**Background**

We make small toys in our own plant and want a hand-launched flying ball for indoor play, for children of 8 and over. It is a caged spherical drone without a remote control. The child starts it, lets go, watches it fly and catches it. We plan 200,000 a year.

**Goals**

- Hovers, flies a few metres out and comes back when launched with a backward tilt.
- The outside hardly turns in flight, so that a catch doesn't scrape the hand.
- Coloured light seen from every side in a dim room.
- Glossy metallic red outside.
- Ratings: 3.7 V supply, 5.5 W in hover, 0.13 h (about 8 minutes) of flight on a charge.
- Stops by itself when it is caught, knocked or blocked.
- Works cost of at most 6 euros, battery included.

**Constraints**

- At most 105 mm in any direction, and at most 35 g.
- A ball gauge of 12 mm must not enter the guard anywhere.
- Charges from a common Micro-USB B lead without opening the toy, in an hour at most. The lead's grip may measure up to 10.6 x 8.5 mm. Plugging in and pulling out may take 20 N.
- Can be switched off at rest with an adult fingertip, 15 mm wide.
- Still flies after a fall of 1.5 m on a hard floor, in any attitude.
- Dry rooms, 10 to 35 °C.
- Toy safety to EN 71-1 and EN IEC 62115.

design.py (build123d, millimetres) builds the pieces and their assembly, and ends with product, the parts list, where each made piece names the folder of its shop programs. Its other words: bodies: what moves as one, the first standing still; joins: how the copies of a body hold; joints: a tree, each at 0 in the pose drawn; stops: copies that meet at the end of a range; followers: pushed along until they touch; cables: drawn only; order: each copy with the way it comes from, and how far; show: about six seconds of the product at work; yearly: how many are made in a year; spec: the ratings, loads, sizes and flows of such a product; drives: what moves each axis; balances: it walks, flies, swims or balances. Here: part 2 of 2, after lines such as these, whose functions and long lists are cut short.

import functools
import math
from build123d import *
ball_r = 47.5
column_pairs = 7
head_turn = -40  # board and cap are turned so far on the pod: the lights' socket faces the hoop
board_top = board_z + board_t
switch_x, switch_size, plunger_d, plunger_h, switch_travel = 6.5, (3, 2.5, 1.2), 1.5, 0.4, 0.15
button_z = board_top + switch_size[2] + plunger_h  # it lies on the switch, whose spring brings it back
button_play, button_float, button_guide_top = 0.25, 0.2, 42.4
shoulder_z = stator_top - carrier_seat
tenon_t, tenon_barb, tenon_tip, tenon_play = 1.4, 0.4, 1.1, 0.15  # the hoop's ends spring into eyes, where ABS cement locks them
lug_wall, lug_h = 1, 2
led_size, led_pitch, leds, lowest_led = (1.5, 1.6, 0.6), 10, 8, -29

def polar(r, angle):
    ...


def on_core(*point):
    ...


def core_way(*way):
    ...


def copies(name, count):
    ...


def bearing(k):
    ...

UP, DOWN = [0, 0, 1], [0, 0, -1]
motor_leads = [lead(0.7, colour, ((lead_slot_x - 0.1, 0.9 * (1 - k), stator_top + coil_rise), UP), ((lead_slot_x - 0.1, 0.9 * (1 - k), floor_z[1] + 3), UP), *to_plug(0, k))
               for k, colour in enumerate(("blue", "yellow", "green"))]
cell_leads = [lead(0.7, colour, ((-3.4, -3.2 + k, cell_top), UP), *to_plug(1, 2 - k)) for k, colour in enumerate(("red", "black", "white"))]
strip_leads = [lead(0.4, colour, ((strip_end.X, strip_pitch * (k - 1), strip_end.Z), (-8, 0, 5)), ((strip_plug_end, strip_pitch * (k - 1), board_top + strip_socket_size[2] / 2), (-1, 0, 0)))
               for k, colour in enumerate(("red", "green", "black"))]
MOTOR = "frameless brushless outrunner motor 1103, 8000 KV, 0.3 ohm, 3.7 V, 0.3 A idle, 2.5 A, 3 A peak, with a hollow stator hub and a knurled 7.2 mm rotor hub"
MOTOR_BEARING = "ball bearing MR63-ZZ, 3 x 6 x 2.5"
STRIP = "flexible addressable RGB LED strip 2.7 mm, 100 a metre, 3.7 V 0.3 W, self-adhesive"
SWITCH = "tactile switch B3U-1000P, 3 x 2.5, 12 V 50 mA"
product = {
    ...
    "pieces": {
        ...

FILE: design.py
        "Motor bearing outer ring": {"bought": MOTOR_BEARING, "material": "bearing steel 100Cr6", "finish": "steel", "grams": 0.19},
        "Motor stator": {"bought": MOTOR, "material": "electrical steel M270-35A", "finish": "dark grey steel", "grams": 1},
        "Motor coils": {"bought": MOTOR, "material": "copper", "finish": "copper", "grams": 0.5},
        "Motor bell": {"bought": MOTOR, "material": "aluminium, steel and neodymium magnets", "finish": "steel", "grams": 1.5},
        "Cell": {"bought": "lithium polymer pouch cell 601725, 3.7 V, 200 mAh, high-rate: 20C discharge, 3C charge, 6 x 17 x 27 with protection board and NTC thermistor", "material": "foil pouch, lithium polymer", "finish": "silver foil", "grams": 4.8},
        "Charge socket": {"bought": "Micro-USB B socket Molex 105133-0001, upright, 5 V 1.8 A", "material": "stainless steel and LCP", "finish": "stainless steel", "grams": 0.2},
        "Lead socket": {"bought": "board socket Molex Pico-EZmate 78171-0003, 3 poles, 3 A", "material": "LCP and brass", "finish": "black plastic", "grams": 0.04},
        "Lead plug": {"bought": "crimp plug Molex Pico-EZmate 78172-0003, 3 poles, 3 A", "material": "LCP and phosphor bronze", "finish": "white plastic", "grams": 0.03},
        "Strip socket": {"bought": "board socket JST SM03B-SURS-TF, 3 poles, 0.5 A", "material": "PA and brass", "finish": "white plastic", "grams": 0.03},
        "Strip plug": {"bought": "plug JST 03SUR-32S, 3 poles, 0.5 A", "material": "PA and phosphor bronze", "finish": "white plastic", "grams": 0.015},
        "Power switch": {"bought": SWITCH, "material": "steel and LCP", "finish": "stainless steel", "grams": 0.02},
        "Switch plunger": {"bought": SWITCH, "material": "LCP", "finish": "black plastic", "grams": 0.003},
        "Light strip": {"bought": STRIP, "material": "polyimide and copper", "finish": "#d99a3c plastic", "grams": 0.2},
        "Strip LED": {"bought": STRIP, "material": "epoxy", "finish": "clear", "grams": 0.005},
    },
    "bodies": {
        "cage": ["Lower cage-1", "Upper cage-1", "Axle-1", *copies("Cage screw", column_pairs), *copies("Thrust washer", 2)],
        "core": ["Fan-1", "Pod housing-1", "Pod cap-1", *copies("Cap screw", 2), "Control board-1", "Charge socket-1", "Power switch-1", "Cell-1", "Cell pad-1", "Stator tube-1", "Motor stator-1", "Motor coils-1",
                 "Sleeve-1", "Light hoop-1", "Balance weight-1", "Light strip-1", *copies("Strip LED", leds), *copies("Axle bush", 2), *copies("Motor bearing inner ring", 2),
                 *copies("Lead socket", 2), *copies("Lead plug", 2), "Strip socket-1", "Strip plug-1"],
        "propeller": ["Propeller-1", "Motor bell-1", *copies("Motor bearing outer ring", 2)],
        "button": ["Button-1"],
        "plunger": ["Switch plunger-1"],
    },
    "joins": [
        ["Axle-1", "Lower cage-1", "press"], ["Axle-1", "Upper cage-1", "press"],
        ["Stator tube-1", "Fan-1", "press"], ["Motor stator-1", "Stator tube-1", "glue"],
        *[[ring, "Motor bell-1", "press"] for ring in copies("Motor bearing outer ring", 2)], ["Propeller-1", "Motor bell-1", "press"],
        ["Axle bush-1", "Sleeve-1", "press"], ["Axle bush-2", "Pod cap-1", "press"],
        ["Pod housing-1", "Fan-1", "snap"], ["Cell pad-1", "Cell-1", "glue"],
        *[[part, "Control board-1", "solder"] for part in ("Charge socket-1", "Power switch-1", "Strip socket-1", *copies("Lead socket", 2))],
        *[[f"Lead plug-{k}", f"Lead socket-{k}", "press"] for k in (1, 2)], ["Strip plug-1", "Strip socket-1", "press"],
        *[["Light hoop-1", part, join] for part in ("Pod housing-1", "Sleeve-1") for join in ("glue", "snap")], ["Light strip-1", "Light hoop-1", "glue"], ["Balance weight-1", "Light hoop-1", "glue"],
        *[[lamp, "Light strip-1", "solder"] for lamp in copies("Strip LED", leds)],
    ],
    "joints": [
        {"name": "core", "type": "hinge", "on": "cage", "moves": "core", "at": on_core(0, 0, 0), "axis": UP},
        {"name": "propeller", "type": "hinge", "on": "core", "moves": "propeller", "at": on_core(0, 0, shoulder_z), "axis": UP},
        {"name": "button", "type": "slide", "on": "core", "moves": "button", "at": on_core(*polar(switch_x, head_turn), button_z), "axis": UP, "range": [-switch_travel, button_float]},
        {"name": "switch", "type": "slide", "on": "core", "moves": "plunger", "at": on_core(*polar(switch_x, head_turn), board_top), "axis": UP, "range": [-switch_travel, 0]},
    ],
    "stops": [{"joint": "button", "at": button_float, "between": ["Button-1", "Pod cap-1"]}],
    # The switch's own spring carries the button and brings it back.
    "followers": [{"joint": "switch", "between": ["Switch plunger-1", "Button-1"], "toward": 1}],
    # Direct drive. 8000 rpm a volt is 1.19 mN m an ampere; less 0.3 A idle, that is 2.6 mN m at 2.5 A and 3.2 mN m at the 3 A limit.
    # At 2.6 mN m the propeller (16,100 rpm) and the fan (3,200 rpm the other way) lift 0.44 N in free air, and 0.35 N through the cage:
    # 1.16 times the weight, from 3.4 V. Hovering takes 2.2 A at 3.1 V, so the ball sinks only just above the cut-off.
    "drives": [{"joint": "propeller", "by": ["Motor stator-1", "Motor bell-1"], "rated": 0.0026, "peak": 0.0032, "speed": 114000, "brake": False}],
    "balances": True,
    # Rails, all on the core, so that no wire crosses a joint:
    #   VBUS  5 V, 0.3 A: charge socket to the charger, which watches the cell's thermistor. That is 1.5C, for a cell that takes 3C.
    #   VBAT  3.7 V, 1.9 A in hover, 3 A peak: cell with its own protection (red and black, 28 AWG; thermistor white) to Lead plug-2.
    #   +3V3  3.3 V, 1 mA: regulator to the accelerometer. The spin holds its radial axis at full scale; the other two feel knocks.
    #   VLED  3.7 V, 80 mA: VBAT through a switch and the Strip plug, to the light strip (red, black; data green; 32 AWG).
    # Motor: three half bridges, 5 A, by Lead plug-1 and the blue, yellow and green leads (28 AWG); its position is read from the idle phase.
    #   A shunt under the bridges holds the current to 3 A.
    # Stop: the controller opens all bridges on a knock, catch or shake (accelerometer), on a blocked rotor (shunt) and on the charge plug.
    #   The button turns with the core: it switches the ball on and off at rest.
    # The board is keyed in the head, and the cell's leads are too short to reach the motor's socket.
    "cables": [*motor_leads, *cell_leads, *strip_leads],
    "order": [
        {"group": "rotor", "steps": [
            {"put": ["Motor bell-1"]},
            {"put": bearing(1), "from": UP, "travel": 10},
            {"put": bearing(2), "from": DOWN, "travel": 6},
            {"put": ["Propeller-1"], "from": DOWN, "travel": 10}]},
        {"group": "foot", "steps": [{"put": ["Sleeve-1"]}, {"put": ["Axle bush-1"], "from": DOWN, "travel": 6}]},
        {"group": "battery", "steps": [{"put": ["Cell-1"]}, {"put": ["Cell pad-1"], "from": core_way(-1, 0, 0), "travel": 10}]},
        {"group": "board", "steps": [
            {"put": ["Control board-1"]},
            {"put": ["Charge socket-1", "Strip socket-1", *copies("Lead socket", 2)], "from": UP, "travel": 8},
            {"put": ["Power switch-1", "Switch plunger-1"], "from": UP, "travel": 8}]},
        {"group": "cap", "steps": [{"put": ["Pod cap-1"]}, {"put": ["Axle bush-2"], "from": UP, "travel": 6}, {"put": ["Button-1"], "from": DOWN, "travel": 10}]},
        {"group": "lights", "steps": [
            {"put": ["Light hoop-1"]},
            {"put": ["Balance weight-1"], "from": core_way(0, 1, 0), "travel": 8},
            {"put": ["Light strip-1", *copies("Strip LED", leds)], "from": core_way(1, 0, 0), "travel": 25}]},
        {"group": "spine", "steps": [{"put": ["Stator tube-1"]}, {"put": ["Motor stator-1", "Motor coils-1"], "from": DOWN, "travel": 40}]},
        {"group": "core", "steps": [
            {"put": ["Fan-1"]},
            {"put": ["@spine"], "from": DOWN, "travel": 50},
            {"put": ["@rotor"], "from": DOWN, "travel": 40},
            {"put": ["@foot"], "from": DOWN, "travel": 28},
            {"put": ["@battery"], "from": UP, "travel": 45},
            {"put": ["Pod housing-1"], "from": UP, "travel": 30},
            {"put": ["@board"], "from": UP, "travel": 10},
            {"put": copies("Lead plug", 2), "from": UP, "travel": 6},
            {"put": ["@lights"], "path": [[0, 0, lug_h + tenon_tip + 0.2], [40 * v for v in core_way(1, 0, 0)]]},
            {"put": ["Strip plug-1"], "path": [[2 * v for v in core_way(1, 0, 0)], [0, 0, 6]]},
            {"put": ["@cap"], "from": UP, "travel": 10},
            {"put": copies("Cap screw", 2), "from": UP, "travel": 12}]},
        {"put": ["Lower cage-1"]},
        {"put": ["Axle-1"], "from": UP, "travel": 50},
        {"put": ["Thrust washer-1"], "from": UP, "travel": 92},
        {"put": ["@core"], "from": UP, "travel": 92},
        {"put": ["Thrust washer-2"], "from": UP, "travel": 8},
        {"put": ["Upper cage-1"], "from": UP, "travel": 50},
        {"put": copies("Cage screw", column_pairs), "from": DOWN, "travel": 55},
    ],
    "show": [
        {"move": {"core": 180}, "seconds": 0.7},  # the button is turned under the gate
        {"move": {"button": -switch_travel}, "seconds": 0.3},
        {"move": {"button": 0}, "seconds": 0.2},
        {"light": True, "seconds": 0.3},
        {"move": {"core": 360, "propeller": -1070}, "seconds": 1.3},
        {"move": {"core": 1260, "propeller": -6420}, "seconds": 3.3, "steady": True},
    ],
    "spec": {"size": [2 * ball_r] * 3, "grams": 28, "volts": 3.7, "watts": 5.5, "run_hours": 0.13},
}
